**Kick-off memo: two-drum solvent delivery cabinet**

Chip plants feed their process tools with isopropyl alcohol from 200 L drums, and the tools must not stop when a drum runs empty. They want a stainless, exhausted cabinet that holds two drums and pumps filtered solvent to the tools. We plan 60 a year.

**Targets**
- 25 L/min at 2 bar at the outlet, filtered to 0.2 µm. Supply continues while the other drum is changed.
- Full drums weigh up to 220 kg. One operator rolls them off a trolley.
- A drum of another solvent must not connect.
- Contain 220 L of spill, and report a leak of 0.5 L.
- Stop supply if the exhaust fails, but not because a drum door is open.
- The site's carbon dioxide must flood the cabinet even when it is switched off.
- Fit within 3,000 wide, 1,900 deep and 3,200 high, roof lines included. Dry mass at most 1,000 kg, as it is craned into place.
- Make cost under €60,000.

**Given interfaces**
- Steel drum 585 diameter, 880 high, G2 bung; trolley deck at 365 mm.
- Exhaust tube 152.4 mm, 150 m³/h at 125 Pa.
- Compressed air 5.5 to 7 bar and nitrogen 2 bar, both on 1/2 in face-seal ends.
- Solvent outlet: 3/4 in tube inside 1-1/2 NPT containment.
- Carbon dioxide G1/2; rinse water 1/2 in pipe, 2 bar; 230 V.

**Environment**
Indoors, 15 to 30 °C. Flammable vapour must be expected inside. Nothing in the solvent path may corrode or shed particles.

**Who makes it**
We are a stainless fabrication shop. Sixty a year pays for no dies or moulds, and few of our welders are qualified for high-purity pipework.

---

## What the brief turns into

- **Drum load.** 220 kg of drum plus about 30 kg of bed is 250 kg, or 2,450 N per station.
- **Suction.** Drums are emptied through the bung on top. The line rises from 390 mm above the floor to 1,640: 786 × 9.81 × 1.25 = 9.6 kPa of lift. The pump must prime itself.
- **Vapour.** Air has to sweep the drums, then the pumps, then leave. Nothing that sparks may stand in that air.
- **Uninterrupted supply.** Each drum needs its own valves and its own door interlock.

## Where two drums and the pumps go

| Choice | Alternative | Why it loses |
|---|---|---|
| Drums side by side, pipework behind | One drum behind the other | Adds at least 585 to the 1,300 body; with 38 of signal light in front and 25 of drain stub behind, that is 1,948 against 1,900. The front drum also blocks the rear one |
| | Pipework beside the drums | The manifold is about 1,500 wide; 2,600 + 1,500 exceeds 3,000 |
| Air-driven diaphragm pumps | Magnet-drive centrifugal pumps | They do not prime over a 1.25 m lift, and need flameproof motors |
| Control gear in a nitrogen-purged box | Flameproof housings | Heavy and costly for about 30 rail devices |
| 304, with 316L for solvent, spills, gas and rinse water | 316L throughout | Pays for the dearer grade in frame, doors and skins that solvent seldom wets |

The body is 2,600 × 1,300. The drum bay fills the left front, with a gas compartment above it. A service column and the control box stand to its right. Process equipment lies behind a partition at 750 mm and is reached through rear doors.

## Carrying and weighing a drum

Each station has five free rollers with their tops at 365 mm, level with the trolley. A hinged chock drops into slots in front of the drum. The bed stands on one 500 kg load cell, so the scale sees when the drum is empty. Four stops, set 1 mm below the bed, take overload.

- **Roller**, 38 × 3.5 tube. If two rollers take the drum as it comes aboard, 1,100 N × 600 / 4 over 3,000 mm³ gives 55 MPa.
- **Sump rail**, 50 × 50 × 2 tube, two under each scale. 1,226 N × 1,197 / 4 over 5,900 mm³ gives 62 MPa with the load shared evenly.

The same tube serves the whole frame, so all its members come from one stock size.

## A coupling that refuses the wrong drum

The dispense head carries two keys, 14 mm high, which must enter keyways in the drum's insert. On an insert with other keyways they hold the head 14 mm up. The M68 × 3 nut overlaps the neck by only 12 mm when home, so it cannot start. The poppet opens over the last 8 mm, so it stays shut too.

The key ring turns on the head until the nut clamps it. The head can then face its hose however the insert stands. Returned solvent goes down a tube round the suction tube and leaves near the drum's floor, without splashing.

## Keeping 25 L/min flowing

A diaphragm of 110 effective and 24 stroke moves 9,500 × 24 = 0.23 L. At 70 mm/s that is 40 L/min. Two supply pumps share the manifold, one on duty; a third empties the sump. Tube is 19.05 × 1.6. The narrowest supply passage is the poppet's 12 mm bore, 3.7 m/s at 25 L/min. A damper smooths the strokes, and a back-pressure regulator at 2.8 bar sends surplus back to the drum while its return valve is open.

Nine spring-closed valves choose drum, filter and outlet. An open drum door shuts only its own side's drum and return valves.

## Proving air movement, not suction

A blocked inlet leaves strong suction and no flow, so a suction switch would be fooled. The switch reads across a 90 mm orifice. At 150 m³/h the air runs at 6.55 m/s, and 0.5 × 1.2 × 6.55² / 0.61² is about 69 Pa. The switch opens below 60 Pa. An open drum door does not reduce the flow, so supply continues.

## Spills and fire

One sump lies under everything: 2.50 × 1.19 × 0.104 m is 310 L. Its floor falls 0.6° to the rear, where a well holds the leak probe and the drain pickup. The probe wets at 15 mm: 7,480 mm² × 15 = 0.11 L.

Two flame detectors and their relay run from the site's fire panel. Carbon dioxide enters the drum bay and the process compartment, and its pressure trips the fire damper.

## Materials and processes for sixty a year

| Family | Material | Process, and what it asks |
|---|---|---|
| Frame | 304 tube 50 × 50 × 2 | Sawn, drilled, TIG-welded; mostly square cuts |
| Skins, liners, doors, boxes | 304 sheet, 1.2 and 1.5 | Laser-cut, folded where needed; separate ends close the boxes |
| Sump | 316L, 1.5 | Laser-cut, folded, seal-welded to flat ends |
| Process lines | 316L tube | Bent, mostly at 38 radius; orbital welds on the bench |
| Valve bodies | 316L | Milled from block |
| Heads, drum insert | 316L | Turned, then milled |
| Coupling nut; poppet | PVDF; PTFE | Turned |
| Bumpers; drum stops | Cast nylon; UHMW-PE | Milled |

No piece needs a die or mould of its own. Pumps, filters, actuators, load cells, latches, hinges, wired glass, hoses, detectors and control devices are bought.

The column panel's hinge holes are 7 wide. Holes of 5.5 would leave an M5 screw 0.25 all round, too little where a welded panel must meet the threads behind it; 7 leaves 1.

## Order of assembly

1. Weld base and posts, add the leak-tested sump, then the upper frame.
2. Weld in shelves, liners, boxes and brackets while the sides are open; then plinths, skins and roof.
3. Fit feet, partition and scales.
4. Weld the manifold on the bench and bring it in through the rear; add pumps and outlets.
5. Fit gas headers, control plate, gas panels, duct and roof lines.
6. Load a drum, couple one head to it, park the other and hang the doors.

## Check against the brief

| Target | Verdict |
|---|---|
| 25 L/min at 2 bar | To be tested; 40 L/min displacement, regulator at 2.8 bar |
| 0.2 µm | Met: 0.1 µm cartridges |
| Supply during drum change | To be tested; interlocks are separate for each side |
| 220 kg drum, one operator | To be tested with a proof load; deck height matches |
| Wrong solvent refused | To be tested with a tilted head. Held square on other keyways, the nut stays 2 mm short of the thread. The keys tell inserts apart, not drums: the buyer has yet to say who fits each solvent's insert |
| 220 L spill | Met: 310 L |
| 0.5 L leak | To be tested. The well needs 0.11 L, but the floor is level across its width, so a leak at the far left must first creep along the rear edge. If it pools there, the floor needs a sideways fall to the well too |
| Stop on lost exhaust, but not on an open drum door | To be tested |
| 150 m³/h at 125 Pa | Not shown. The orifice takes 69 Pa; the losses of slots, partition and duct have to be added |
| Other connections | Met as drawn: 1/2 in face seals for both gases, 3/4 in outlet inside 1-1/2 NPT, G1/2 carbon dioxide, 1/2 in water pipe, 230 V |
| 15 to 30 °C | Not shown. The 24 V gear draws 3.6 A, or 86 W; the control box's temperature in a 30 °C room has to be worked out |
| Fire flooding when switched off | To be tested with the site's panel |
| 3,000 × 1,900 × 3,200 | Met: 2,634 × 1,680 × 2,870 |
| 1,000 kg dry | To be weighed. Budget 780 kg; adding up the pieces gives nearer 900. The frame's stress on the crane is still to be worked out |
| €60,000 | Not costed; parts and shop hours must be priced before release. Served by restricted 316L, one frame tube and no dies |
| No corrosion or particles | To be tested. The poppet springs are 301, the least resistant metal between drum and outlet; if they corrode, they must become 316 |
| Safe with flammable vapour inside | Missed: lost purge leaves the control box live |

**Trade-offs I accept**
- Filters and pumps are serviced through the rear doors, whose interlock stops supply. Changing a drum does not.
- Large sheets need their edges broken by hand.

**Still open**
- Lost purge stops the process and sounds the alarm, but does not cut the mains, so vapour could ignite in the control box. Safety in flammable vapour is therefore missed. Before release, lost purge must cut every feed to the box from outside it, except the fire panel's, and what that one keeps live in there needs a flameproof housing. Three things have to be worked out: what proves the purge while the box is dead, since its purge switch dies with the mains; how the tools' lines are cut; and the size and place of a housing for the fire relay and its repeater. The model has neither the outside cut-off nor the flameproof housing.
- Hoses and earth wires run close to steel in places; these are inspected on the first cabinet. Wherever one can rub, it needs a sleeve or another tie before release.

design.py (build123d, millimetres) builds the pieces and their assembly, and ends with product, the parts list, where each made piece names the folder of its shop programs. Its other words: bodies: what moves as one, the first standing still; joins: how the copies of a body hold; joints: a tree, each at 0 in the pose drawn; stops: copies that meet at the end of a range; loops: pins that close a linkage; springs: their two ends; order: each copy with the way it comes from, and how far; show: about six seconds of the product at work; carries: the load of its use; yearly: how many are made in a year; spec: the ratings, loads, sizes and flows of such a product; drives: what moves each axis; tools: tool points with their payload; harnesses: wires and cables with their ends, holds and runs, cut to length. Part 1 of 9:

FILE: design.py
"""Dual-drum solvent delivery cabinet. x runs from the left side, y from the front face, z from the floor."""

from collections import namedtuple
from itertools import product as grid
from math import ceil, cos, radians, sin, sqrt, tan

from build123d import *


# Threads: major diameter, and its pitch and core
G_EIGHTH, G_QUARTER, G_HALF = 9.728, 13.157, 20.955  # ISO 228
THREADS = {4: (0.7, 3.3), 5: (0.8, 4.2), 6: (1, 5), 8: (1.25, 6.8), G_EIGHTH: (0.907, 8.8), G_QUARTER: (1.337, 11.8), G_HALF: (1.814, 19.1)}

# Body
WIDTH, DEPTH, BASE, TOP = 2600, 1300, 100, 2100
TUBE, TUBE_WALL, TUBE_CORNER = 50, 2, 3
SKIN, LINER, BRACKET_T, PAD_T = 1.5, 1.2, 3, 6
RIVET_NUT_D, RIVET_NUT_HEAD, RIVET_NUT_LENGTH = 7, 8, 11  # M5, flush head
SILL, HEAD = 312, 1675  # bottom and top of the tall door openings
BAY_END, CONTROL_X, PARTITION = 1655, 2075, 750
MID = (TUBE + BAY_END) / 2
DECK, CEILING, EAVES = SILL - TUBE, HEAD + TUBE, TOP - TUBE
RIGHT, REAR = WIDTH - TUBE, DEPTH - TUBE
INSIDE = SKIN + TUBE  # inner face of a rail that lies behind a plinth or the column panel
BAY_W = BAY_END - TUBE
COLUMN_WALL, PARTITION_FACE = BAY_END + LINER, PARTITION - LINER
SIDES = (-1, 1)
STATIONS = [MID + side * 385 for side in SIDES]  # middles of the two drum stations
SUMP_T, SUMP_BEND, LONG_BEND = 1.5, 6, 3
SUMP_FLOOR, SUMP_FALL, SUMP_YS = BASE + TUBE + SUMP_T, 0.6, (INSIDE + SUMP_T, DEPTH - INSIDE - SUMP_T)  # its floor falls so many degrees toward the rear
WELL, WELL_D, WELL_WALL, WELL_DEPTH, WELL_OFFSET = (2310, 1190), 101.6, 2, 40, 22


def sump_floor(y):
    return SUMP_FLOOR + (SUMP_YS[1] - y) * tan(radians(SUMP_FALL))


WELL_FLOOR = round(sump_floor(WELL[1]) - SUMP_T - WELL_DEPTH + WELL_WALL, 1)
WELL_PROBE, WELL_PICKUP = [(WELL[0] + side * WELL_OFFSET, WELL[1]) for side in SIDES]
STOP_RAIL_Z, SEAM_Z, PIPE_RAIL_Z = 870, 1240, 1550
PARTITION_W = (BAY_W - TUBE) / 2
PARTITION_XS = [MID + side * (TUBE + PARTITION_W) / 2 for side in SIDES]
LOWER_PARTITION, UPPER_PARTITION = (DECK + 10, SEAM_Z + 10), (SEAM_Z + 14, HEAD + 20)  # the lower panels are screwed on, the upper ones welded
PARTITION_SCREWS = list(grid((-350, 0, 350), (DECK + TUBE / 2, SEAM_Z)))  # from the panel's middle, height
DRUM_STOP, DRUM_STOP_T, DRUM_STOP_CORNER, DRUM_STOP_SEAT, DRUM_STOP_SCREWS = (370, 36), 40, 3, 8, (-150, 150)
FOOT_PLATE, FOOT_PLATE_T, CASTER_OFFSET, CASTER_PITCH = 160, 8, 90, 60
MID_FOOT_X = BAY_END + TUBE / 2
BUMPER_PITCH, BUMPER_PAD, BUMPER_WEB = 245, (25, 86), 8  # behind them, three tapped pads in one plate
BUMPER_XS = [x + k * BUMPER_PITCH for x in STATIONS for k in (-1, 0, 1)]
BUMPER_Z, BUMPER_SCREWS = 218, (-34, 0, 34)
BUMPER, BUMPER_T, BUMPER_CORNER, BUMPER_CHAMFER, BUMPER_SEAT = (46, 112), 15, 10, 2, 6

# Doors
GAP, DOOR_DEPTH, STOP_BAR, STOP_BAR_WALL, DOOR_BUFFER, DOOR_SEAL = 3, 37, 10, 1, 3, 4.5
HINGE, HINGE_LEAF, HINGE_PIN, HINGE_SCREW = 50, 5, 6, 15  # size, leaf thickness, height of the pin, screws from the middle
HINGE_BAR_W, HINGE_BAR_T, PLUG_WELD = 15, 5, 8  # the tapped flat bar behind each leaf
STIFFENER_W, STIFFENER_H, STIFFENER_END = 80, 25, 20
LONG_LATCH, SHORT_LATCH, LATCH_END = 152, 124, 20
CRANK_ARM, CRANK_DEPTH, CAM_DEPTH, ROD_REACH, ROD_BEVEL = 12.5, 22, 50.1, 22.5, 60
CRANK_T, CAM_T, ROD_T, SPINDLE_SQUARE = 4, 6, 5, 8
ROD_DEPTH = CRANK_DEPTH + CRANK_T + ROD_T / 2
ROD_HOLE, ROD_DRAW, KEEPER, KEEPER_SLOT = 20, 0.5, (170, 24), (18, 6.5)  # the keeper's slot stands further in than the rod, and draws the door shut
DOOR_SWING, STAYED_SWING = 170, 120
STAY_ON_DOOR, STAY_ON_FRAME, STAY_TOP, STAY_T, STAY_LUG, STAY_PIN = 120, 330, 1660, 3, 28, 8  # its pins from the hinge, and its sizes
LUG_W, PILE_W, PILE_H, PILE_DEPTH = 30, 7, 3.5, 13
TALL_HINGES, LATCH_Z = (470, 995, 1520), 1050
VENT_Z, VENT_PITCH, VENT_SLOT = 505, 26, (8, 88)
VENT_XS = [side * (31 + k * VENT_PITCH) for side in SIDES for k in range(7)]
SHUTTER, GUIDE_LENGTH, GUIDE_LAP, GUIDE_BACK, GUIDE_PLAY = (430, 110), 300, 5, 10, 0.3
CAM_W, CAM_RAMP, CAM_TIP_RAMP, CAM_RISE = 24, 7.5, 5, 2.5
PANE, PANE_LAP, PANE_GASKET, PANE_GAP, RETAINER, WIRE_PITCH = 6, 12, 3, 2, 2, 27
COLUMN_X, RECESS_W, RECESS_DEPTH, SAMPLE_DEPTH = 1840, 224, 100, 175
SCANNER_RECESS, VALVE_RECESS, SAMPLE_BOX = (1222, 1525), (979, 1079), (575, 892)
UPPER_Z, SAMPLE_Z = (CEILING + EAVES) / 2, sum(SAMPLE_BOX) / 2


class Door(namedtuple("Door", "face x0 x1 z0 z1 side hinges latch latch_in latch_z depth")):
    """A flush door between x0, x1, z0 and z1. side is -1 with the hinges on the left as seen from outside."""

    w = property(lambda d: d.x1 - d.x0)
    h = property(lambda d: d.z1 - d.z0)
    x = property(lambda d: (d.x0 + d.x1) / 2)
    z = property(lambda d: (d.z0 + d.z1) / 2)
    pin = property(lambda d: d.side * (d.w + GAP) / 2)
    spindle = property(lambda d: (-d.side * (d.w / 2 - d.latch_in), d.latch_z - d.z + d.latch / 2 - LATCH_END))
    place = property(lambda d: on(d.face, d.x, 0 if d.face == "front" else DEPTH, d.z))


TALL = (SILL + GAP, HEAD - GAP)
UPPER = (CEILING + GAP, EAVES - GAP)
UPPER_HINGES = (UPPER_Z - 104, UPPER_Z + 104)
LEFT_DRUM_DOOR = Door("front", TUBE + GAP, MID - GAP / 2, *TALL, -1, TALL_HINGES, LONG_LATCH, 61, LATCH_Z, DOOR_DEPTH)
RIGHT_DRUM_DOOR = LEFT_DRUM_DOOR._replace(x0=MID + GAP / 2, x1=BAY_END - GAP, side=1)
LEFT_UPPER_DOOR = Door("front", TUBE + GAP, MID - TUBE / 2 - GAP, *UPPER, -1, UPPER_HINGES, SHORT_LATCH, 45, UPPER_Z, DOOR_DEPTH)
RIGHT_UPPER_DOOR = LEFT_UPPER_DOOR._replace(x0=MID + TUBE / 2 + GAP, x1=BAY_END - GAP, side=1)
CONTROL_DOOR = Door("front", CONTROL_X + GAP, RIGHT - GAP, *TALL, 1, TALL_HINGES, LONG_LATCH, 58, LATCH_Z, DOOR_DEPTH)
SAMPLE_DOOR = Door("front", COLUMN_X - RECESS_W / 2 + GAP, COLUMN_X + RECESS_W / 2 - GAP, SAMPLE_BOX[0] + GAP, SAMPLE_BOX[1] - GAP,
                   -1, (SAMPLE_Z - 79, SAMPLE_Z + 79), SHORT_LATCH, 32, SAMPLE_Z, 20)
LEFT_REAR_DOOR = LEFT_DRUM_DOOR._replace(face="back", side=1)
RIGHT_REAR_DOOR = RIGHT_DRUM_DOOR._replace(face="back", side=-1)
SERVICE_DOOR = CONTROL_DOOR._replace(face="back", x0=BAY_END + TUBE + GAP, z1=EAVES - GAP, side=-1, hinges=(470, 1180, 1890))

Window = namedtuple("Window", "w h r x upright screws")  # the clear opening, its offset in the door, how its two glazing bars lie, and the screws along each
DRUM_WINDOW = Window(467, 782, 15, 0, True, (-360, -120, 120, 360))
UPPER_WINDOW = Window(573, 238, 10, 0, False, (-250, 0, 250))
SAMPLE_WINDOW = Window(105, 221, 8, -10, False, (-40, 40))
DRUM_WINDOW_Y = 1179 - LEFT_DRUM_DOOR.z

# Instruments
EXHAUST_GAUGE, SIGNAL_LIGHT = (1836, 1890), (2288, 1891)
SIGNAL_STUDS = [(0, -90), (0, 90)]
SCREEN_Z, BUTTON_Z, BUTTON_PITCH, STOP_Z = 1423, 1190, 84, 1083
SCREEN_STUDS = list(grid((-159, 159), (-100, 100)))
CRADLE_Z, CRADLE_STUDS = 1357, [(0, -60), (0, 60)]
SCANNER_LEAD, LEAD_D = (88, 1508), 4
HAND_VALVE_XS, HAND_VALVE_Z, SPOUT_Y = (COLUMN_X - 45, COLUMN_X + 45), sum(VALVE_RECESS) / 2, RECESS_DEPTH + 18
SAMPLE_DRAIN_Y, SAMPLE_LIP, WASTE_Z, WASTE_FALL, WASTE_STUB = 150, 30, 222, 1, 25
SAMPLE_TRAY = (SAMPLE_BOX[0] - SAMPLE_LIP, SAMPLE_BOX[1])  # its floor lies below the door, and holds 1.2 L
GAS_PANEL_Y, GAS_PANEL, GAS_PANEL_T, GAS_PANEL_OFFSET = 195, (620, 300), 2, 430
GAS_PANEL_SCREWS = list(grid((-300, 300), (-130, 130)))
GAUGE_XS = [x + k * 160 for x in STATIONS for k in (-1, 0, 1)]
GAUGE_Z, REGULATOR_Z = 1952, 1824
ROTAMETER_OFFSET, ROTAMETER_Z, ROTAMETER_PORT = 700, 1890, 85
MONITOR_Z, MONITOR_SCREWS = 940, (-65, 65)

# Roof
ROOF = TOP + SKIN
SOCKET_D, SOCKET_H, SOCKET_BORE, SOCKET_RIM, WELD_RIM, SOCKET_SPIGOT, SOCKET_THREAD = 30, 25, 17, 42, 2, 24, 15
OUTER_SOCKET_D, OUTER_SOCKET_H, OUTER_SOCKET_BORE, OUTER_SOCKET_FLOOR, OUTLET_HOLE = 60, 40, 44, 3, 19.2
WEEP_D, WEEP_R = 5, 16.5
NPT_D, NPT_PITCH, NPT_LENGTH, THREAD_RELIEF = 48.26, 2.209, 20, 4  # 1-1/2 NPT
SOCKET_TOP = ROOF + SOCKET_H
SMALL_CLIP_REACH = 90
AIR_INLET, NITROGEN_INLET, WATER_INLET = (1347, 300), (1630, 300), (COLUMN_WALL + SMALL_CLIP_REACH, 300)
SIGNAL_INLET, POWER_INLET = (2480, 290), (2495, 335)
SIGNAL_CONDUIT_D, POWER_CONDUIT_D = 25, 35
TOOL_CABLE_D, MAINS_CABLE_D, FIRE_CABLE_D, MONITOR_CABLE_D = 8.3, 7.1, 6.3, 5
CONDUIT_WAY, TOOL_CABLE_HOLE, FIRE_CABLE_HOLE = 16, (3.6, 0), (-4.7, 0)  # the bore of the conduits' fittings, and the two holes in the signal gland's seal
FIRE_INLET, DETECTOR, ROOM_PORT = (MID, 500), (MID, 280), (2000, 140)
REAR_DETECTOR, DETECTOR_BRACKET, DETECTOR_LEG = (MID - 120, REAR - 60, 1960), (100, 60), 130
HEADER_W, HEADER_H, HEADER_END, GALLERY_Z = 38, 30, 128, 12
HEADER_FEET, HEADER_PORTS = [(-12, 20), (-12, 100)], [(0, 36 + 22 * k) for k in range(4)]
BLANKET_ORIFICE = 1.5  # in the nitrogen header's outlet to each drum
HEADER_SCREWS = [(x + dx, y + dy) for (x, y), (dx, dy) in grid((AIR_INLET, NITROGEN_INLET), HEADER_FEET)]
DUCT_X, DUCT_Y, DUCT_D, DUCT_WALL = 280, 900, 152.4, 1.5
REAR_FIRE_INLET, SOCKET_DROP, TRIP_Z, TRIP_PORT, FIRE_DAMPER_H = (MID, DUCT_Y), 55, TOP - 22, 130, 160
ORIFICE_D, ORIFICE_PLATE, ORIFICE_TAP = 90, 162, (63, 0)
DUCT_FLANGE, DUCT_FLANGE_T, DUCT_BOLTS, DUCT_GASKET, DUCT_GAP = 190, 4, 174, 2, 1.6
COLLAR_TOP, DAMPER_LENGTH, ELBOW_R, ELBOW_TAIL, DUCT_RUN = 2302, 174, 150, 50, 540
GORE = ELBOW_R * tan(radians(15))
DAMPER_BOSS, DAMPER_SHAFT, DAMPER_HUB, HANDLE_ROD, HANDLE_AT = 86, 8, 14, 6, 8
BOSS_D, BOSS_BORE, BOSS_LENGTH, BLADE_D, BLADE_FLAT, SHAFT_THREAD = 16, 10, 12, 146, 2.5, 14

# Scales, drum and dispense heads
BED_Y, ROLLER_TOP, ROLLER_D, ROLLER_LENGTH, BED_WIDTH = 390, 365, 38, 600, 610
ROLLER_YS = [125 * k for k in range(-2, 3)]
ROLLER_WALL, AXLE_D, AXLE_THREAD = 3.5, 14, 16
BEARING_SEAT, BEARING_JOURNAL, BEARING_W = 31.98, 11.99, 10  # bearing 6201: the turning ring in N7, the standing one on g6
AXLE_SHOULDER = ROLLER_LENGTH / 2 - BEARING_W - 0.2  # the roller floats 0.4 between the two
SCALE_BASE_W, SCALE_BASE_H, CELL_H, BED_PLATE_T, BEAM_OFFSET = 160, 42, 65, 12, 125
SCALE_BASE_T, SCALE_BASE_LENGTH, SCALE_PAD, SCALE_PAD_T = 4, 340, (140, 290), 10
OVERLOAD_STOPS, OVERLOAD_GAP = list(grid((-30, 30), (-BEAM_OFFSET, BEAM_OFFSET))), 1  # the bed sinks 0.7 under 250 kg
BED_LENGTH, CHOCK_Y, CHOCK_H, CHOCK_T, CHOCK_SLOT, CHOCK_PLAY = 640, 292, 45, 6, 30, 0.5
CHOCK_LUG, CHOCK_TAIL, CHOCK_TIP, CHOCK_CORNER, CHOCK_SWING = 14, 40, 15, 4, 93  # raised, it leans past centre with its tail on the cheek
CHOCK_PIVOT = round(CHOCK_CORNER + (CHOCK_LUG - CHOCK_CORNER + (CHOCK_TAIL - CHOCK_CORNER) * cos(radians(CHOCK_SWING))) / sin(radians(CHOCK_SWING)), 1)
CELL_BOLTS = list(grid((-15, 15), (47, 72)))
CELL_Z = SUMP_FLOOR + SCALE_BASE_H
BED_Z = CELL_Z + CELL_H + BED_PLATE_T + TUBE
DRUM_D, DRUM_H, BUNG_H, BUNG_R, G_TWO = 585, 880, 875, 222, 59.614  # 200 L tight-head drum, G2 bung
HOSE_OFFSET, HOSE_Y, HOSE_SPAN, HOSE_TOP, HOSE_LOW, HOSE_BORE = 614, 100, 124, 1560, 1165, 25
GOOSENECK, OVERHEAD = 200, 1640
HEAD_TURNS = (204, 250)  # from each head toward its hose; the right head is parked
BUNG_Z = ROLLER_TOP + BUNG_H
HEADS = [(MID + side * HOSE_OFFSET - GOOSENECK * cos(radians(a)), HOSE_Y - GOOSENECK * sin(radians(a))) for side, a in zip(SIDES, HEAD_TURNS)]
DRUM_TURN, PARK_LIFT = 258, 30  # a drum rolls in under a parked head
HEAD_ZS = (BUNG_Z, BUNG_Z + PARK_LIFT)
# Heights in the coupling, above the bung
NIPPLE_TOP, INSERT_TOP, SEAT_Z, COLLAR_Z, HEAD_JOINT, HEAD_TOP = 30, 45, 50, 54, 90, 145
COUPLING_BORE, COUPLING_THREAD, POPPET_LIFT, POPPET_OVERTRAVEL, PASSAGE_R, RETURN_PORT_R = 46, 68, 8, 2, 17, 21
G_TWO_PITCH, COUPLING_PITCH, INSERT_FOOT, INSERT_FLANGE, INSERT_FLATS, INSERT_FLOOR, NECK_D, CUP_SPIGOT = 2.309, 3, 15, 70, 65, 8, 58, 30
KEY_W, KEY_H, KEY_RING_T, NOSE_FOOT, NIPPLE_BORE, THROAT, CHAMBER, PASSAGE_D = 10, 14, 5, 14, 19.3, 16.2, 26, 5
COUPLING_MOUTH, BORE_STEP, NOSE_STEP, COLLAR_D, KEY_INSIDE, KEY_FLOOR = 55, 26, 30, 64, 60.4, 29.5
GAS_PASSAGE_D, GAS_PASSAGE_R, GAS_OUTLET_D, GAS_OUTLET_Z, SPOT_FACE_D, SPOT_FACE = 6, 17.5, 4, 27.5, 20, 2
RETURN_TUBE_D, RETURN_TUBE, VENT_D, RETURN_HOLE_D = 38.1, 790, 3, 6
NOSE_D, SEAT_RECESS, SEAT_DEPTH, RETAINER_D, RETAINER_T = COUPLING_BORE - 0.2, 20.4, 1.5, 27, 3
NOSE_GROOVE, NIPPLE_GROOVE, POPPET_GROOVE, MOUTH_GROOVE, CLIP_GROOVE = (42, 3.4), (22.3, 2.7), (15, 2.3), (51, 3.4), (53.4, 1.3)  # root and width
LAND_D, CLIP_RECESS, CLIP_Z = COUPLING_MOUTH - 0.2, (58.5, 2), INSERT_TOP + 1
CAP_D, CAP_MOUTH, RETURN_BORE, COUPLING_NUT_D, COUPLING_NUT_FOOT, COUPLING_NUT_TOP = 64, 24, 9.5, 80, 33, 60
POPPET_BORE, POPPET_HEAD, POPPET_STEM, POPPET_WINDOW, SPRING_D, SPRING_WIRE = 12, 22, 5.9, 7.5, 10, 1
HEAD_GASKET, HEAD_GAP, GASKET_SEAT = 1, 0.8, 43.8  # as cut, and its recess in the cap
BUNG_GASKET, BUNG_GAP, STUB_KNEE, STUB_TOP, STUB_LEAN = 3, 2.4, 175, 220, 30
CHECK_VALVE = 30  # from the stub's end to the hose

# Process compartment
LINE, LINE_WALL, LINE_BEND = 19.05, 1.6, 38
LINE_BORE = LINE - 2 * LINE_WALL
HALF_INCH, HALF_INCH_WALL = 12.7, 1.2
QUARTER_INCH, QUARTER_INCH_WALL, QUARTER_INCH_BEND = 6.35, 0.9, 20
PLATE_Y, PLATE_T, PLATE_WINDOW, PLATE_WINDOW_X, PLATE_WINDOW_Z = PARTITION + TUBE, 3, (520, 220), 330, 1000
VALVE_BASE, VALVE_SEAT, VALVE_TOP, VALVE_END, VALVE_LIFT = 20, 12, 26, 55, 5
VALVE_W, VALVE_CORNER, VALVE_CHAMBER, INLET_END, OUTLET_START = 64, 4, 50, 4, 14
VALVE_PORTS = {"inlet port": (16, [(0, 0)]), "outlet port": (13, [(18, 0)])}
BONNET_GROOVE, BONNET_GROOVE_DEPTH, BONNET_THREAD, VALVE_FOOT_THREAD = (58.8, 53.2), 1.5, 12, 14  # for O-ring 54 x 2
VALVE_FEET, BONNET_SCREWS = [(-20, -16), (20, 16)], list(grid((-25, 25), (-25, 25)))
LINE_Y = PLATE_Y + PLATE_T + TUBE + VALVE_BASE
ARM, BALL_VALVE = 40, 90  # a fitting's arm, and a ball valve over its tube ends
INSERTION, HALF_INCH_INSERTION, LINE_INSERTION = 15, 22.9, 24.4  # how far tube of 1/4, 1/2 and 3/4 in enters a twin-ferrule fitting
LINE_NUT, LINE_NUT_LENGTH, LINE_THREAD, LINE_THREAD_LENGTH = 28.6, 17.5, 25.4, 11  # its 3/4 in nut, 1-20 UNEF
BULKHEAD_ENDS, BULKHEAD_HOLE = (31.5, -47.5), 27  # over its nuts, from the panel's face; it floats in the hole until the tubes are in
PUMP_IN_Z, SUCTION_Z, PUMP_OUT_Z, DISCHARGE_Z, DAMPER_Z = 360, 490, 600, 710, 900
FILTER_Z, FILTERED_Z, SUPPLY_Z, RETURN_Z, UNION_Z = 1140, 1290, 1420, 1620, 2000
VALVE_X, SUPPLY_VALVE_X, RETURN_X, PUMP_X, FILTER_X, RISER_X, LOOP_X = 145, 175, 280, 330, 475, 500, 630  # from the middle
SUCTION_X = HOSE_OFFSET + HOSE_SPAN
HANGER_Y, HANGER_ZS, HANGER_T, HANGER_FORK, HANGER_HOLE, HANGER_NOTCH = 150, (1598, CEILING - SKIN), 2, 62, 24, (6, 26)  # it holds a suction line at its hose end
FILTER_END, METER_END = 75, 420
SUPPLY_UNION, UNION_STOP, CROSSOVER_Z = (MID + RISER_X, 965, 1600), 2.4, 1880
PLATE_SCREWS = [*grid((-600, -300, 300, 600), (STOP_RAIL_Z, SEAM_Z)), (0, 335), (0, 1651)]
PUMP_Y, PUMP_PORT, PUMP_STROKE, MOUNT_H, DRAIN_X = 1040, 70, 24, 15, 2100
PUMP_Z = SILL + MOUNT_H
PUMP_FEET = list(grid((-105, 105), (-50, 50)))
SHELF_DEPTH = DEPTH - INSIDE - PLATE_Y
SHELF_Y = PLATE_Y + SHELF_DEPTH / 2
BULKHEAD_FRONT, BULKHEAD_BACK = [PARTITION_FACE - end - side * LINE_INSERTION for end, side in zip(BULKHEAD_ENDS, SIDES)]
PUMP_FACE, PUMP_THREAD, PUMP_HOSE_D, PUMP_HOSE_BEND, PUMP_HOSE_REACH = PUMP_Y - PUMP_PORT, 14, 22, 60, PUMP_X - ARM - BALL_VALVE
SHELF_W, DRAIN_SHELF_W, SHELF_WINDOW = 300, 430, (200, 90)
DRAIN_SHELF_X = DRAIN_X + (DRAIN_SHELF_W - SHELF_W) / 2

# The supply leaves the roof behind the duct, inside a containment hose. It and the drain end in stubs, to which the site's lines are orbital-welded
SUPPLY_OUTLET, SUPPLY_LINE_Z, SUPPLY_SWEEP, WELD_STUB = (460, 1060), 2505, 340, 40
CONTAINMENT_D, CONTAINMENT_WALL, ADAPTER_COLLAR, ADAPTER_SLEEVE = 48, 4, 8, 15
OUTLETS = [SUPPLY_OUTLET, (DRAIN_X, LINE_Y)]

# Control box
BOX_X, BOX_W, BOX_BACK = CONTROL_DOOR.x, 495, 350
BOX_LEFT, BOX_RIGHT = BOX_X - BOX_W / 2, BOX_X + BOX_W / 2
LIGHT_ENTRY, PURGE_PORT = (SIGNAL_LIGHT[0], 200), (2110, 300)  # x and y in its top
GEAR_PLATE, GEAR_Z, GEAR_STANDOFF, STANDOFF_PILOT, STANDOFF_THREAD = (440, 1240), 1000, 20, 10, 13
GEAR_Y = BOX_BACK - SKIN - GEAR_STANDOFF - 2
GEAR_SCREWS = list(grid((-208, 150), (-600, -240, 560)))
RAIL_X, RAIL_LENGTH, RAIL_YS, RAIL_SCREWS = -25, 380, (490, 290, 90, -100), (-180, 180)
CROSS_DUCT_YS, SIDE_DUCT_X, SIDE_DUCT_Y, SIDE_DUCT, SIDE_DUCT_SCREWS = (600, 390, 190, -10, -190), 195, 18, 1200, (-550, 0, 550)
DUCT_FIXING_SLOT = 10  # at the side duct's end screws
TRUNKING_W, TRUNKING_H, TRUNKING_WALL, SLOT_W, SLOT_PITCH, FIELD_DUCT = 36, 60, 1.5, 10, 20, 3  # the fourth cross duct takes the intrinsically safe cables only
COVER_SKIRT, COVER_CATCH, COVER_BEAD = 6, 4, 0.6
BOARD, BOARD_T, BOARD_CORNER, BOARD_STANDOFF = (160, 100), 1.6, 2, 8
BOARD_AT, BOARD_HOLES, TOOLS = (-25, -300), list(grid((-75, 75), (-45, 45))), range(1, 5)
SOLENOID_AT, SOLENOID_SCREWS, SOLENOID_XS = (-25, -490), (-140, 140), [18 * k - 117 for k in range(14)]
PILOT_HOSE, PUMP_HOSE, SUPPLY_HOSE, TIE_MOUNT_H, CROSS_RUN_Z = 6, 8, 8, 6, 1210
# What sits in its left wall: thread, y and z
BOX_ENTRIES = {"Lead gland": (12, 190, 1440), "Sensing gland": (32, 170, 1280), "Field gland": (50, 296, 990), "Supply gland": (32, 250, 640),
               "Hose gland": (50, 290, 365), "Purge vent": (20, 130, 365)}
COLUMN_TAP = (140, 1220)  # y and z of the exhaust switch's upstream tap in that wall
GLAND_INSERTS, INSERT_SPAN = {32: 21, 50: 38}, (4, 16)  # the width of each thread's rubber insert, and where it lies along the gland
# The holes in the inserts, one for each hose: size and place
HOSE_HOLES = {"Hose gland": [*[(PILOT_HOSE, (x, y)) for y, x in grid((12.5, 5.5, -1.5), (-7, 0, 7))], *[(PUMP_HOSE, (x, -9.5)) for x in (-9, 0, 9)]],
              "Supply gland": [(SUPPLY_HOSE, at) for at in ((0, -5.5), (-4.5, 2.5), (4.5, 2.5))],
              "Sensing gland": [(PILOT_HOSE, at) for at in ((-3.5, 2), (3.5, 2), (0, -4))]}

# Ways through the walls
HOSE_WAY_Y, CABLE_WAY_Y, LACING, LACING_ROD, LACING_HEIGHT = 460, 690, 700, 6, 30
SMALL_GROMMET, LARGE_GROMMET, PORT_SPIGOT = 16, 32, 20
LINER_GROMMETS = {"hose": (HOSE_WAY_Y, 1785), "upper cable": (PARTITION - LACING_HEIGHT - 10, 1900), "lower cable": (CABLE_WAY_Y, 475)}
CEILING_GROMMET, LEAK_SENSOR_Y, LEAK_LEAD_Z = (MID, 190), 835, 332
BLANKET_PORTS = [(MID + side * 665, 620) for side in SIDES]
DRUM_SENSOR_Z, DRUM_SENSOR_STUDS = 780, [(-28, 0), (28, 0)]


# Centre lines of the bent tubes
def downcomer_route(side):
    x = MID + side * SUCTION_X
    return [(MID + side * (VALVE_X + VALVE_END), LINE_Y, SUCTION_Z), (x, LINE_Y, SUCTION_Z), (x, LINE_Y, OVERHEAD), (x, BULKHEAD_BACK, OVERHEAD)]


def discharge_route(side):
    """From a pump's outlet."""
    y, rise = LINE_Y - PUMP_FACE, DISCHARGE_Z - PUMP_OUT_Z
    return [(0, 0, 0), (0, y, 0), (side * (70 - PUMP_HOSE_REACH), y, rise), (-side * PUMP_HOSE_REACH, y, rise)]


def waste_line(y):
    """Height of the sample box's drain, which falls to a stub behind the cabinet."""
    return WASTE_Z + (DEPTH - y) * tan(radians(WASTE_FALL))


def stub_reach(z):
    """From a head's axis to the leaning line of its return stub, at a height above the bung."""
    return RETURN_PORT_R + (z - STUB_KNEE) * tan(radians(STUB_LEAN))


def return_hose_route(k):
    (x, y), a, bulkhead = HEADS[k], radians(HEAD_TURNS[k]), MID + SIDES[k] * RETURN_X
    heights = (STUB_TOP + CHECK_VALVE * cos(radians(STUB_LEAN)), RETURN_Z - HEAD_ZS[k])
    leaning = [(x - stub_reach(z) * cos(a), y - stub_reach(z) * sin(a), HEAD_ZS[k] + z) for z in heights]
    slack = [] if k else [(bulkhead + 130, 400, RETURN_Z)]  # taken up when the head goes to its cup
    return [*leaning, *slack, (bulkhead, 560, RETURN_Z), (bulkhead, BULKHEAD_FRONT, RETURN_Z)]


RETURN_STUB_ROUTE = [(-RETURN_PORT_R, 0, HEAD_TOP - INSERTION), *[(-stub_reach(z), 0, z) for z in (STUB_KNEE, STUB_TOP)]]
GOOSENECK_ROUTE = [(0, 0, BUNG_Z + HEAD_TOP), (0, 0, OVERHEAD), (GOOSENECK, 0, OVERHEAD), (GOOSENECK, 0, HOSE_TOP)]
SUCTION_LINE_ROUTE = [(0, HOSE_Y, HOSE_TOP), (0, HOSE_Y, OVERHEAD), (0, BULKHEAD_FRONT, OVERHEAD)]
PUMP_HOSE_ROUTE = [(0, 0, 0), (0, LINE_Y - PUMP_FACE, 0), (PUMP_HOSE_REACH, LINE_Y - PUMP_FACE, 0)]
FILTER_LOOP_ROUTE = [(FILTER_X + FILTER_END, 0, FILTER_Z), (LOOP_X, 0, FILTER_Z), (LOOP_X, 0, FILTERED_Z), (VALVE_X + VALVE_END, 0, FILTERED_Z)]
RETURN_LEG_ROUTE = [(VALVE_X + VALVE_END, LINE_Y, 0), (RETURN_X, LINE_Y, 0), (RETURN_X, BULKHEAD_BACK, 0)]
SUPPLY_RISER_ROUTE = [(MID + METER_END, LINE_Y, SUPPLY_Z), (MID + RISER_X, LINE_Y, SUPPLY_Z), (MID + RISER_X, LINE_Y, SUPPLY_UNION[2]),
                      (MID + RISER_X, SUPPLY_UNION[1] - UNION_STOP, SUPPLY_UNION[2])]
CROSSOVER_ROUTE = [(MID + RISER_X, SUPPLY_UNION[1] + UNION_STOP, SUPPLY_UNION[2]), (MID + RISER_X, SUPPLY_OUTLET[1], SUPPLY_UNION[2]),
                   (MID + RISER_X, SUPPLY_OUTLET[1], CROSSOVER_Z), (*SUPPLY_OUTLET, CROSSOVER_Z), (*SUPPLY_OUTLET, UNION_Z - UNION_STOP)]
SUPPLY_TUBE_ROUTE = [(*SUPPLY_OUTLET, UNION_Z + UNION_STOP), (*SUPPLY_OUTLET, SUPPLY_LINE_Z), (0, SUPPLY_OUTLET[1], SUPPLY_LINE_Z)]
CONTAINMENT_ROUTE = [(*SUPPLY_OUTLET, ROOF + OUTER_SOCKET_H + ADAPTER_COLLAR), SUPPLY_TUBE_ROUTE[1], (WELD_STUB, SUPPLY_OUTLET[1], SUPPLY_LINE_Z)]
DRAIN_PICKUP_ROUTE = [*[(DRAIN_X + PUMP_HOSE_REACH + x, LINE_Y, PUMP_IN_Z) for x in (0, 110)], (*WELL_PICKUP, PUMP_IN_Z), (*WELL_PICKUP, WELL_FLOOR + 4)]
DRAIN_RISER_Z = PUMP_OUT_Z + PUMP_HOSE_REACH
SAMPLE_DRAIN_ROUTE = [(COLUMN_X, SAMPLE_DRAIN_Y, SAMPLE_TRAY[0] - SKIN), *[(COLUMN_X, y, waste_line(y)) for y in (SAMPLE_DRAIN_Y, DEPTH + WASTE_STUB)]]
HAND_VALVE_END, SAMPLE_UNION_Y = RECESS_DEPTH + 38, 715
# The sample line passes the valve plate, lies clipped on the seam rail inside the wall's depth, and steps out round the column's post
SAMPLE_TEE_X, SAMPLE_WAY, SHORT_CLIP_REACH, SAMPLE_CLIP_XS, SAMPLE_STEP = MID + 2 * ARM, 24, 20, (1090, 1480), (1560, 1620, 1730)
SAMPLE_RUN_Z, SAMPLE_RUN_YS = SEAM_Z + TUBE / 2 + SHORT_CLIP_REACH, (PARTITION + TUBE / 2, PLATE_Y + 15, PLATE_Y + 15)
SAMPLE_DROP_Y = PLATE_Y - 10
SAMPLE_LINE_ROUTE = [(SAMPLE_TEE_X, LINE_Y - ARM + INSERTION, SUPPLY_Z), *[(SAMPLE_TEE_X, SAMPLE_RUN_YS[0], z) for z in (SUPPLY_Z, SAMPLE_RUN_Z)],
                     *[(x, y, SAMPLE_RUN_Z) for x, y in zip(SAMPLE_STEP, SAMPLE_RUN_YS)],
                     *[(HAND_VALVE_XS[0], SAMPLE_DROP_Y, z) for z in (SAMPLE_RUN_Z, HAND_VALVE_Z)], (HAND_VALVE_XS[0], SAMPLE_UNION_Y + 5, HAND_VALVE_Z)]
FLUSH_LINE_ROUTE = [(*WATER_INLET, SOCKET_TOP - 38), (*WATER_INLET, 1150), (HAND_VALVE_XS[1], WATER_INLET[1], 1150),
                    (HAND_VALVE_XS[1], WATER_INLET[1], HAND_VALVE_Z), (HAND_VALVE_XS[1], HAND_VALVE_END, HAND_VALVE_Z)]
GAS_RISER_ROUTE = [(0, 0, CEILING + 40), (0, 0, 2620), (0, 200, 2620)]
WATER_PIPE_ROUTE = [(0, 0, SOCKET_TOP + 100), (0, 0, 2850), (0, 200, 2850)]


# ---------------------------------------------------------------- Features, used inside a BuildPart

CUT = Mode.SUBTRACT
ORIGIN = [(0, 0)]
FACES = {"front": ((1, 0, 0), (0, -1, 0)), "back": ((-1, 0, 0), (0, 1, 0)), "left": ((0, -1, 0), (-1, 0, 0)),
         "right": ((0, 1, 0), (1, 0, 0)), "top": ((1, 0, 0), (0, 0, 1)), "under": ((1, 0, 0), (0, 0, -1))}


def on(face, x, y, z, turn=0):
    """A place whose z points out of that face; on the four walls its y points up."""
    return Plane((x, y, z), *FACES[face]).location * Rot(0, 0, turn)


def about(origin, points):
    return [tuple(v - o for v, o in zip(point, origin)) for point in points]


def circle_of(count, radius, start=0):
    return [(radius * cos(radians(start + 360 * k / count)), radius * sin(radians(start + 360 * k / count))) for k in range(count)]


def block(xs, ys, zs, mode=Mode.ADD):
    with Locations((min(xs), min(ys), min(zs))):
        Box(*(abs(b - a) for a, b in (xs, ys, zs)), align=Align.MIN, mode=mode)


def trim(place, xs, ys, zs, mode=Mode.INTERSECT):
    """Cuts a piece that will stand at that place by a block."""
    with Locations(place.inverse()):
        block(xs, ys, zs, mode)


def slab(w, h, z0, z1, r=0, at=ORIGIN, mode=Mode.ADD):
    """Rectangles with corner radius r, or full-round slots, between two heights."""
    with BuildSketch(Plane.XY.offset(z0)) as outline, Locations(*at):
        if 2 * r == min(w, h):
            SlotOverall(max(w, h), min(w, h), rotation=90 * (h > w))
        elif r:
            RectangleRounded(w, h, r)
        else:
            Rectangle(w, h)
    extrude(outline.sketch, z1 - z0, mode=mode)


def disc(d, z0, z1, at=ORIGIN, mode=Mode.ADD):
    with Locations(*[(x, y, (z0 + z1) / 2) for x, y in at]):
        Cylinder(d / 2, z1 - z0, mode=mode)


def holes(d, at=ORIGIN):
    with Locations(*at):
        Hole(d / 2)


def hexagon(flats, z0, z1, mode=Mode.ADD, plane=Plane.XY):
    with BuildSketch(plane.offset(z0)) as outline:
        RegularPolygon(flats / 2, 6, major_radius=False)
    extrude(outline.sketch, z1 - z0, mode=mode)


def rod(d, start, end, mode=Mode.ADD):
    way = Vector(end) - Vector(start)
    with Locations(Plane(Vector(start) + way / 2, z_dir=way)):
        Cylinder(d / 2, way.length, mode=mode)


def tapped(d, depth, *mouths):
    """Blind threads, drilled three pitches deeper. The z of each mouth points out of its face."""
    pitch, core = THREADS[d]
    for mouth, (size, deep) in grid(mouths, ((d, depth), (core, round(depth + 3 * pitch, 1)))):
        rod(size, mouth.position, (mouth * Pos(0, 0, -deep)).position, CUT)


def turned(*profile, axis=Axis.Z, mode=Mode.ADD):
    """A closed (x, z) profile revolved about the axis."""
    with BuildSketch(Plane.XZ) as section:
        Polygon(*profile, align=None)
    revolve(section.sketch, axis, mode=mode)


def radii(*profile):
    return [(d / 2, z) for d, z in profile]


def ring(outside, inside, z0, z1, mode=Mode.ADD):
    turned((inside / 2, z0), (outside / 2, z0), (outside / 2, z1), (inside / 2, z1), mode=mode)


def pan(w, h, t, *depths, radius=None):
    """Sheet of w x h over its outsides, face on z = 0, with flanges folded down at +x, +y, -x and -y. The inside radius is t, if none is given."""
    outer = (radius or t) + t
    back = [outer if depth else 0 for depth in depths]
    ear = [outer - t - 0.2 if depth else 0 for depth in depths]
    block((back[2] - w / 2, w / 2 - back[0]), (back[3] - h / 2, h / 2 - back[1]), (-t, 0))
    for side, depth in enumerate(depths):
        if depth:
            out, along = (h / 2, w / 2) if side % 2 else (w / 2, h / 2)
            low, high = back[side - 1] - along, along - back[side - 3]
            with BuildPart() as flange:
                with BuildSketch(Plane.XZ.offset(-high)), Locations((out - outer, -outer)):
                    Circle(outer)
                    Circle(outer - t, mode=CUT)
                    Rectangle(outer, outer, align=Align.MIN, mode=Mode.INTERSECT)
                extrude(amount=high - low)
                block((out - t, out), (low - ear[side - 1], high + ear[side - 3]), (-depth, -outer))
            add(flange.part, rotation=(0, 0, 90 * side))


# ---------------------------------------------------------------- Stock shapes


def plate(w, h, t, r=0, drilled=()):
    with BuildPart() as piece:
        slab(w, h, -t, 0, r)
        for d, at in drilled:
            holes(d, at)
    return piece.part


def folded(w, h, t, depths, drilled=(), radius=None):
    with BuildPart() as piece:
        pan(w, h, t, *depths, radius=radius)
        for d, at in drilled:
            holes(d, at)
    return piece.part


def sleeve(outside, inside, length):
    with BuildPart() as piece:
        ring(outside, inside, 0, length)
    return piece.part


def bent_tube(route, d=LINE, wall=LINE_WALL, radius=LINE_BEND):
    """Tube along a route, with the origin at its first end."""
    points = about(route[0], route)
    with BuildPart() as piece:
        with BuildLine() as path:
            FilletPolyline(*points, radius=radius)
        with BuildSketch(Plane((0, 0, 0), z_dir=points[1])):
            Circle(d / 2)
            if wall:
                Circle(d / 2 - wall, mode=CUT)
        sweep(path=path.line)
    return piece.part


# ---------------------------------------------------------------- Standard parts

KEYS = {3: 2.5, 4: 3, 5: 4, 6: 5, 8: 6}
CAP_HEADS = {3: 5.5, 4: 7, 5: 8.5, 6: 10, 8: 13}
NUTS = {4: (7, 3.2), 6: (10, 5.2), 8: (13, 6.8), 16: (24, 13)}
PANEL_NUTS = {12: (17, 4), 16: (22, 5), 20: (26, 5), 22: (28, 5), LINE_THREAD: (30.2, 6), 32: (38, 6), 50: (57, 6)}


def shank(d, length, top=0):
    turned((0, -length), (d / 2 - 0.5, -length), (d / 2, 0.5 - length), (d / 2, top), (0, top))


def cap_screw(d, length):
    with BuildPart() as piece:
        shank(d, length)
        disc(CAP_HEADS[d], 0, d)
        hexagon(KEYS[d], d / 2, d, CUT)
    return piece.part


def button_screw(d, length):
    with BuildPart() as piece:
        shank(d, length)
        turned((0, 0), (0.95 * d, 0), (0.95 * d, 0.1 * d), (0.75 * d, 0.35 * d), (0.4 * d, 0.55 * d), (0, 0.55 * d))
        hexagon(KEYS[d - 1], 0.2 * d, d, CUT)
    return piece.part


FLANGES = {5: (11.8, 1), 6: (13.6, 1.2)}  # ISO 7380-2


def flange_screw(d, length):
    screw = button_screw(d, length)
    with BuildPart() as piece:
        add(screw)
        ring(FLANGES[d][0], 1.5 * d, 0, FLANGES[d][1])
    return piece.part


def sunk_screw(d, length):
    with BuildPart() as piece:
        shank(d, length)
        turned((0, -0.62 * d), (d / 2, -0.62 * d), (1.12 * d, 0), (0, 0))
        hexagon(KEYS[d - 1], -0.44 * d, 0, CUT)
    return piece.part


def hex_nut(d, sizes=NUTS):
    with BuildPart() as piece:
        hexagon(sizes[d][0], 0, sizes[d][1])
        holes(d)
    return piece.part


def panel_nut(d):
    return hex_nut(d, PANEL_NUTS)


def lock_nut(d):
    flats, height = NUTS[d]
    with BuildPart() as piece:
        hexagon(flats, 0, height)
        disc(0.9 * flats, height, height + 1.2 + 0.15 * d)
        holes(d)
    return piece.part


def o_ring(bore, cord):
    with BuildPart() as piece:
        Torus((bore + cord) / 2, cord / 2)
    return piece.part


def make_rivet_nut():
    sink = (RIVET_NUT_HEAD - RIVET_NUT_D) / 2
    with BuildPart() as piece:
        turned(*radii((5, -RIVET_NUT_LENGTH), (RIVET_NUT_D, -RIVET_NUT_LENGTH), (RIVET_NUT_D, -sink), (RIVET_NUT_HEAD, 0), (5, 0)))
    return piece.part


STUD_FACE, RING_TERMINAL = 4, 0.8


def earth_stud(base=Location()):
    """M6 with a contact face for a ring terminal."""
    for d, height in ((12, STUD_FACE), (6, STUD_FACE + 12)):
        rod(d, base.position, (base * Pos(0, 0, height)).position)


def make_earth_stud():
    with BuildPart() as piece:
        earth_stud()
    return piece.part


def grommet(hole, sheet=SKIN):
    """Its groove takes the sheet below z = 0."""
    r, low = hole / 2, -sheet - 2.5
    with BuildPart() as piece:
        turned((r - 2.5, low), (r, low), (r + 1.5, -sheet), (r, -sheet), (r, 0), (r + 3, 0), (r + 2, 2.5), (r - 2.5, 2.5))
    return piece.part


FITTING_MOUTH, ELBOW_MOUTH = Pos(0, 0, 22), on("right", 24, 0, 18)


def pipe_nipple():
    """G1/8 thread and hexagon."""
    disc(G_EIGHTH, -6, 0)
    hexagon(14, 0, 7)


def push_in_fitting(hose):
    height = FITTING_MOUTH.position.Z
    with BuildPart() as piece:
        pipe_nipple()
        disc(hose + 5, 7, height - 3)
        disc(hose + 3, height - 3, height)
        holes(hose - 2)
        disc(hose, 7, height, mode=CUT)
    return piece.part


def push_in_elbow(hose):
    reach, _, height = ELBOW_MOUTH.position
    with BuildPart() as piece:
        pipe_nipple()
        disc(10, 7, height)
        rod(hose + 5, (-7, 0, height), (reach, 0, height))
        disc(hose - 2.5, -6, height, mode=CUT)
        rod(hose - 2, (-4, 0, height), (reach, 0, height), CUT)
        rod(hose, (reach - 15, 0, height), (reach, 0, height), CUT)
    return piece.part


def port_plug(d):
    with BuildPart() as piece:
        shank(d, 6)
        disc(round(d + 4.5), 0, 3)
        hexagon(round(d / 2), -2, 3, CUT)
    return piece.part


# ---------------------------------------------------------------- Frame

SCALE_LEGS = [x + side * SCALE_BASE_W / 2 for x, side in grid(STATIONS, SIDES)]
SLOPE = Pos(0, DEPTH / 2, sump_floor(DEPTH / 2) - SUMP_T) * Rot(-SUMP_FALL, 0, 0)  # the underside of the sump's floor
SUMP_RAILS = [SLOPE * Pos(x, 0, -TUBE / 2) for x in (*SCALE_LEGS, 2000)]
SUMP = SLOPE * on("under", WIDTH / 2, 0, 0)

# Each member: its axis, its length, and the lowest corner of each copy
FRAME = {
    "Base rail": (0, RIGHT - TUBE, [(TUBE, y, BASE) for y in (SKIN, REAR - SKIN)]),
    "Cross rail": (1, DEPTH - 2 * INSIDE, [(BAY_END, INSIDE, BASE)]),
    "Left front post": (2, TOP - BASE, [(0, 0, BASE)]),
    "Right front post": (2, TOP - BASE, [(RIGHT, 0, BASE)]),
    "Left rear post": (2, TOP - BASE, [(0, REAR, BASE)]),
    "Right rear post": (2, TOP - BASE, [(RIGHT, REAR, BASE)]),
    "Side rail": (1, REAR - TUBE, [(x, TUBE, z) for z in (BASE, DECK, EAVES) for x in (0, RIGHT)]),
    "Strut": (2, DECK - BASE - TUBE, [(x, y, BASE + TUBE) for x in (MID - TUBE / 2, BAY_END) for y in (SKIN, REAR - SKIN)]),
    "Front sill": (0, RIGHT - TUBE, [(TUBE, SKIN, DECK)]),
    "Rear sill": (0, RIGHT - TUBE, [(TUBE, REAR - SKIN, DECK)]),
    "Inner rail": (0, RIGHT - TUBE, [(TUBE, PARTITION, DECK)]),
    "Roof rail": (0, RIGHT - TUBE, [(TUBE, PARTITION, EAVES)]),
    "Pipe rail": (0, RIGHT - BAY_END - TUBE, [(BAY_END + TUBE, PARTITION, PIPE_RAIL_Z - TUBE / 2)]),
    "Bay rail": (1, PARTITION - INSIDE, [(BAY_END, INSIDE, z) for z in (DECK, EAVES)]),
    "Bay post": (2, TOP - SILL, [(BAY_END, SKIN, SILL)]),
    "Column post": (2, EAVES - SILL, [(CONTROL_X - TUBE, SKIN, SILL), *[(x, PARTITION, SILL) for x in (0, BAY_END, RIGHT)]]),
    "Rear post": (2, EAVES - SILL, [(BAY_END, REAR, SILL)]),
    "Centre post": (2, EAVES - SILL, [(MID - TUBE / 2, PARTITION, SILL)]),
    "Stop rail": (0, PARTITION_W, [(x - PARTITION_W / 2, PARTITION, STOP_RAIL_Z - TUBE / 2) for x in PARTITION_XS]),
    "Seam rail": (0, PARTITION_W, [(x - PARTITION_W / 2, PARTITION, SEAM_Z - TUBE / 2) for x in PARTITION_XS]),
    "Ceiling rail": (0, PARTITION_W, [(x - PARTITION_W / 2, PARTITION, HEAD) for x in PARTITION_XS]),
    "Transom": (0, BAY_W, [(TUBE, y, HEAD) for y in (0, REAR)]),
    "Mullion": (2, EAVES - CEILING, [(MID - TUBE / 2, 0, CEILING)]),
    "Control head rail": (0, RIGHT - CONTROL_X, [(CONTROL_X, SKIN, HEAD)]),
    "Bay head rail": (0, BAY_W, [(TUBE, 0, EAVES)]),
    "Column head rail": (0, RIGHT - BAY_END - TUBE, [(BAY_END + TUBE, SKIN, EAVES)]),
    "Rear head rail": (0, RIGHT - TUBE, [(TUBE, REAR, EAVES)]),
}
TURNED_MEMBERS = {"Transom-2": (0, 0, 180), "Stop rail-2": (0, 180, 0), "Seam rail-2": (0, 180, 0)}


def member_box(name, k=0):
    axis, length, corners = FRAME[name]
    low = Vector(corners[k])
    return low, low + Vector([length if i == axis else TUBE for i in range(3)])


Drilling = namedtuple("Drilling", "d spots countersink", defaults=[0])


def member(name, *drillings):
    """Square tube about its middle. The holes go through one wall, and are placed as on the first copy."""
    axis, length, _ = FRAME[name]
    low, high = member_box(name)
    with BuildPart() as piece:
        with BuildSketch((Plane.YZ, Plane.ZX, Plane.XY)[axis]):
            RectangleRounded(TUBE, TUBE, TUBE_CORNER)
            RectangleRounded(TUBE - 2 * TUBE_WALL, TUBE - 2 * TUBE_WALL, TUBE_CORNER - TUBE_WALL, mode=CUT)
        extrude(amount=length / 2, both=True)
        for d, spots, countersink in drillings:
            with Locations(*[Pos(-(low + high) / 2) * spot for spot in spots]):
                if countersink:
                    CounterSinkHole(d / 2, countersink / 2, 2 * TUBE_WALL, counter_sink_angle=90)
                else:
                    Cylinder(d / 2, 5 * TUBE_WALL, mode=CUT)
    return piece.part


def hinge_screws(door, leaf):
    """Screws of the frame leaves (1) or the door leaves (-1), from the door's middle."""
    return [(door.pin + leaf * door.side * HINGE_SCREW, z - door.z + up * HINGE_SCREW) for z in door.hinges for up in SIDES]


def leaf_seats(*doors):
    """Middles of the hinges' frame leaves, from the lowest."""
    return [door.place * Pos(door.pin + door.side * HINGE_SCREW, z - door.z) for door in doors for z in door.hinges]


# Each post that carries doors: the tapped strip inside it, and its doors
HINGE_POSTS = {"Left front post": ("Bay hinge strip", LEFT_DRUM_DOOR, LEFT_UPPER_DOOR), "Bay post": ("Bay hinge strip", RIGHT_DRUM_DOOR, RIGHT_UPPER_DOOR),
               "Right front post": ("Tall hinge strip", CONTROL_DOOR), "Left rear post": ("Tall hinge strip", LEFT_REAR_DOOR),
               "Rear post": ("Tall hinge strip", RIGHT_REAR_DOOR), "Right rear post": ("Service hinge strip", SERVICE_DOOR)}


def hinge_post(name):
    """Under each leaf, two holes for its screws, and between them one for a plug weld to the strip."""
    _, *doors = HINGE_POSTS[name]
    seats = leaf_seats(*doors)
    return member(name, Drilling(5.5, [seat * Pos(0, up * HINGE_SCREW) for seat in seats for up in SIDES]), Drilling(PLUG_WELD, seats))


def hinge_strip(*heights):
    """Its origin is behind the lowest hinge."""
    span = heights[-1] - heights[0]
    with BuildPart() as piece:
        slab(HINGE_BAR_W, span + HINGE, -HINGE_BAR_T, 0, at=[(0, span / 2)])
        holes(5, [(0, z - heights[0] + up * HINGE_SCREW) for z in heights for up in SIDES])
    return piece.part


def make_bay_hinge_strip():
    return hinge_strip(*TALL_HINGES, *UPPER_HINGES)


def make_tall_hinge_strip():
    return hinge_strip(*TALL_HINGES)


def make_service_hinge_strip():
    return hinge_strip(*SERVICE_DOOR.hinges)


def make_upper_hinge_strip():
    return hinge_strip(*UPPER_HINGES)


def make_sample_hinge_strip():
    return hinge_strip(*SAMPLE_DOOR.hinges)


def rod_mouth(door, up):
    """Where the upper (1) or lower (-1) latch rod enters the frame."""
    return door.place * Pos(door.spindle[0] + up * CRANK_ARM, up * (door.h / 2 + GAP), -ROD_DEPTH)


def rod_holes(up, *doors):
    return Drilling(ROD_HOLE, [rod_mouth(door, up) * Pos(0, 0, -ROD_DRAW) * Rot(90 * up, 0, 0) for door in doors])


def make_rod_keeper():
    """One for the two rods of a pair of doors, which have 4 to each side in its slots. It is set from the hinge holes of the welded frame."""
    with BuildPart() as piece:
        slab(*KEEPER, -SKIN, 0, 2, [(0, 6 - KEEPER[1] / 2)])
        slab(*KEEPER_SLOT, -SKIN, 0, at=[(side * (LEFT_DRUM_DOOR.latch_in + GAP / 2), 0) for side in SIDES], mode=CUT)
    return piece.part


def switch_place(door):
    """The interlock looks at the tip of the upper rod, so it proves the door shut and latched."""
    return rod_mouth(door, 1) * Pos(0, 13, ROD_DEPTH - TUBE) * Rot(180, 0, 0)


# Rivet nuts in the inner wall: for the lower partitions, the drum stops and the earth monitor in front, and for the valve plate behind
FRONT_NUTS = [on("front", x, PARTITION, z) for x, z in (*[(middle + x, z) for middle in PARTITION_XS for x, z in PARTITION_SCREWS],
                                                        *[(middle + x, STOP_RAIL_Z) for middle in STATIONS for x in DRUM_STOP_SCREWS],
                                                        *[(MID, MONITOR_Z + z) for z in MONITOR_SCREWS])]
BACK_NUTS = [on("back", MID + x, PLATE_Y, z) for x, z in PLATE_SCREWS]


def lies_on(spot, low, high):
    return all(a <= round(v, 2) <= b for a, v, b in zip(low, spot.position, high))


def wall_member(name):
    return member(name, Drilling(RIVET_NUT_D, [spot for spot in FRONT_NUTS + BACK_NUTS if lies_on(spot, *member_box(name))], RIVET_NUT_HEAD))


def make_base_rail():
    return member("Base rail", Drilling(30, [Pos(MID_FOOT_X, SKIN + TUBE / 2, BASE)]))


def make_cross_rail():
    return member("Cross rail")


def make_sump_rail():
    """It lies at the sump's fall, between the base rails."""
    with BuildPart() as piece:
        with BuildSketch(Plane.ZX):
            RectangleRounded(TUBE, TUBE, TUBE_CORNER)
            RectangleRounded(TUBE - 2 * TUBE_WALL, TUBE - 2 * TUBE_WALL, TUBE_CORNER - TUBE_WALL, mode=CUT)
        extrude(amount=DEPTH / 2, both=True)
        trim(SUMP_RAILS[0], (0, WIDTH), (INSIDE, DEPTH - INSIDE), (0, DECK))
    return piece.part


def make_left_front_post():
    return hinge_post("Left front post")


def make_right_front_post():
    return hinge_post("Right front post")


def make_left_rear_post():
    return hinge_post("Left rear post")


def make_right_rear_post():
    return hinge_post("Right rear post")


def make_side_rail():
    return member("Side rail")


def make_strut():
    return member("Strut")


def make_front_sill():
    return member("Front sill", rod_holes(-1, LEFT_DRUM_DOOR, RIGHT_DRUM_DOOR))


def make_rear_sill():
    return member("Rear sill", rod_holes(-1, LEFT_REAR_DOOR, RIGHT_REAR_DOOR))


def make_inner_rail():
    return wall_member("Inner rail")


def make_roof_rail():
    return member("Roof rail")


def make_pipe_rail():
    return member("Pipe rail")


def make_bay_rail():
    return member("Bay rail")


def make_bay_post():
    return hinge_post("Bay post")


def make_column_post():
    return member("Column post")


def make_rear_post():
    return hinge_post("Rear post")


def make_centre_post():
    return wall_member("Centre post")


def make_stop_rail():
    return wall_member("Stop rail")


def make_seam_rail():
    return wall_member("Seam rail")


def make_ceiling_rail():
    return member("Ceiling rail")


def make_transom():
    doors = LEFT_DRUM_DOOR, RIGHT_DRUM_DOOR
    return member("Transom", rod_holes(1, *doors), Drilling(12, [switch_place(door) for door in doors]))
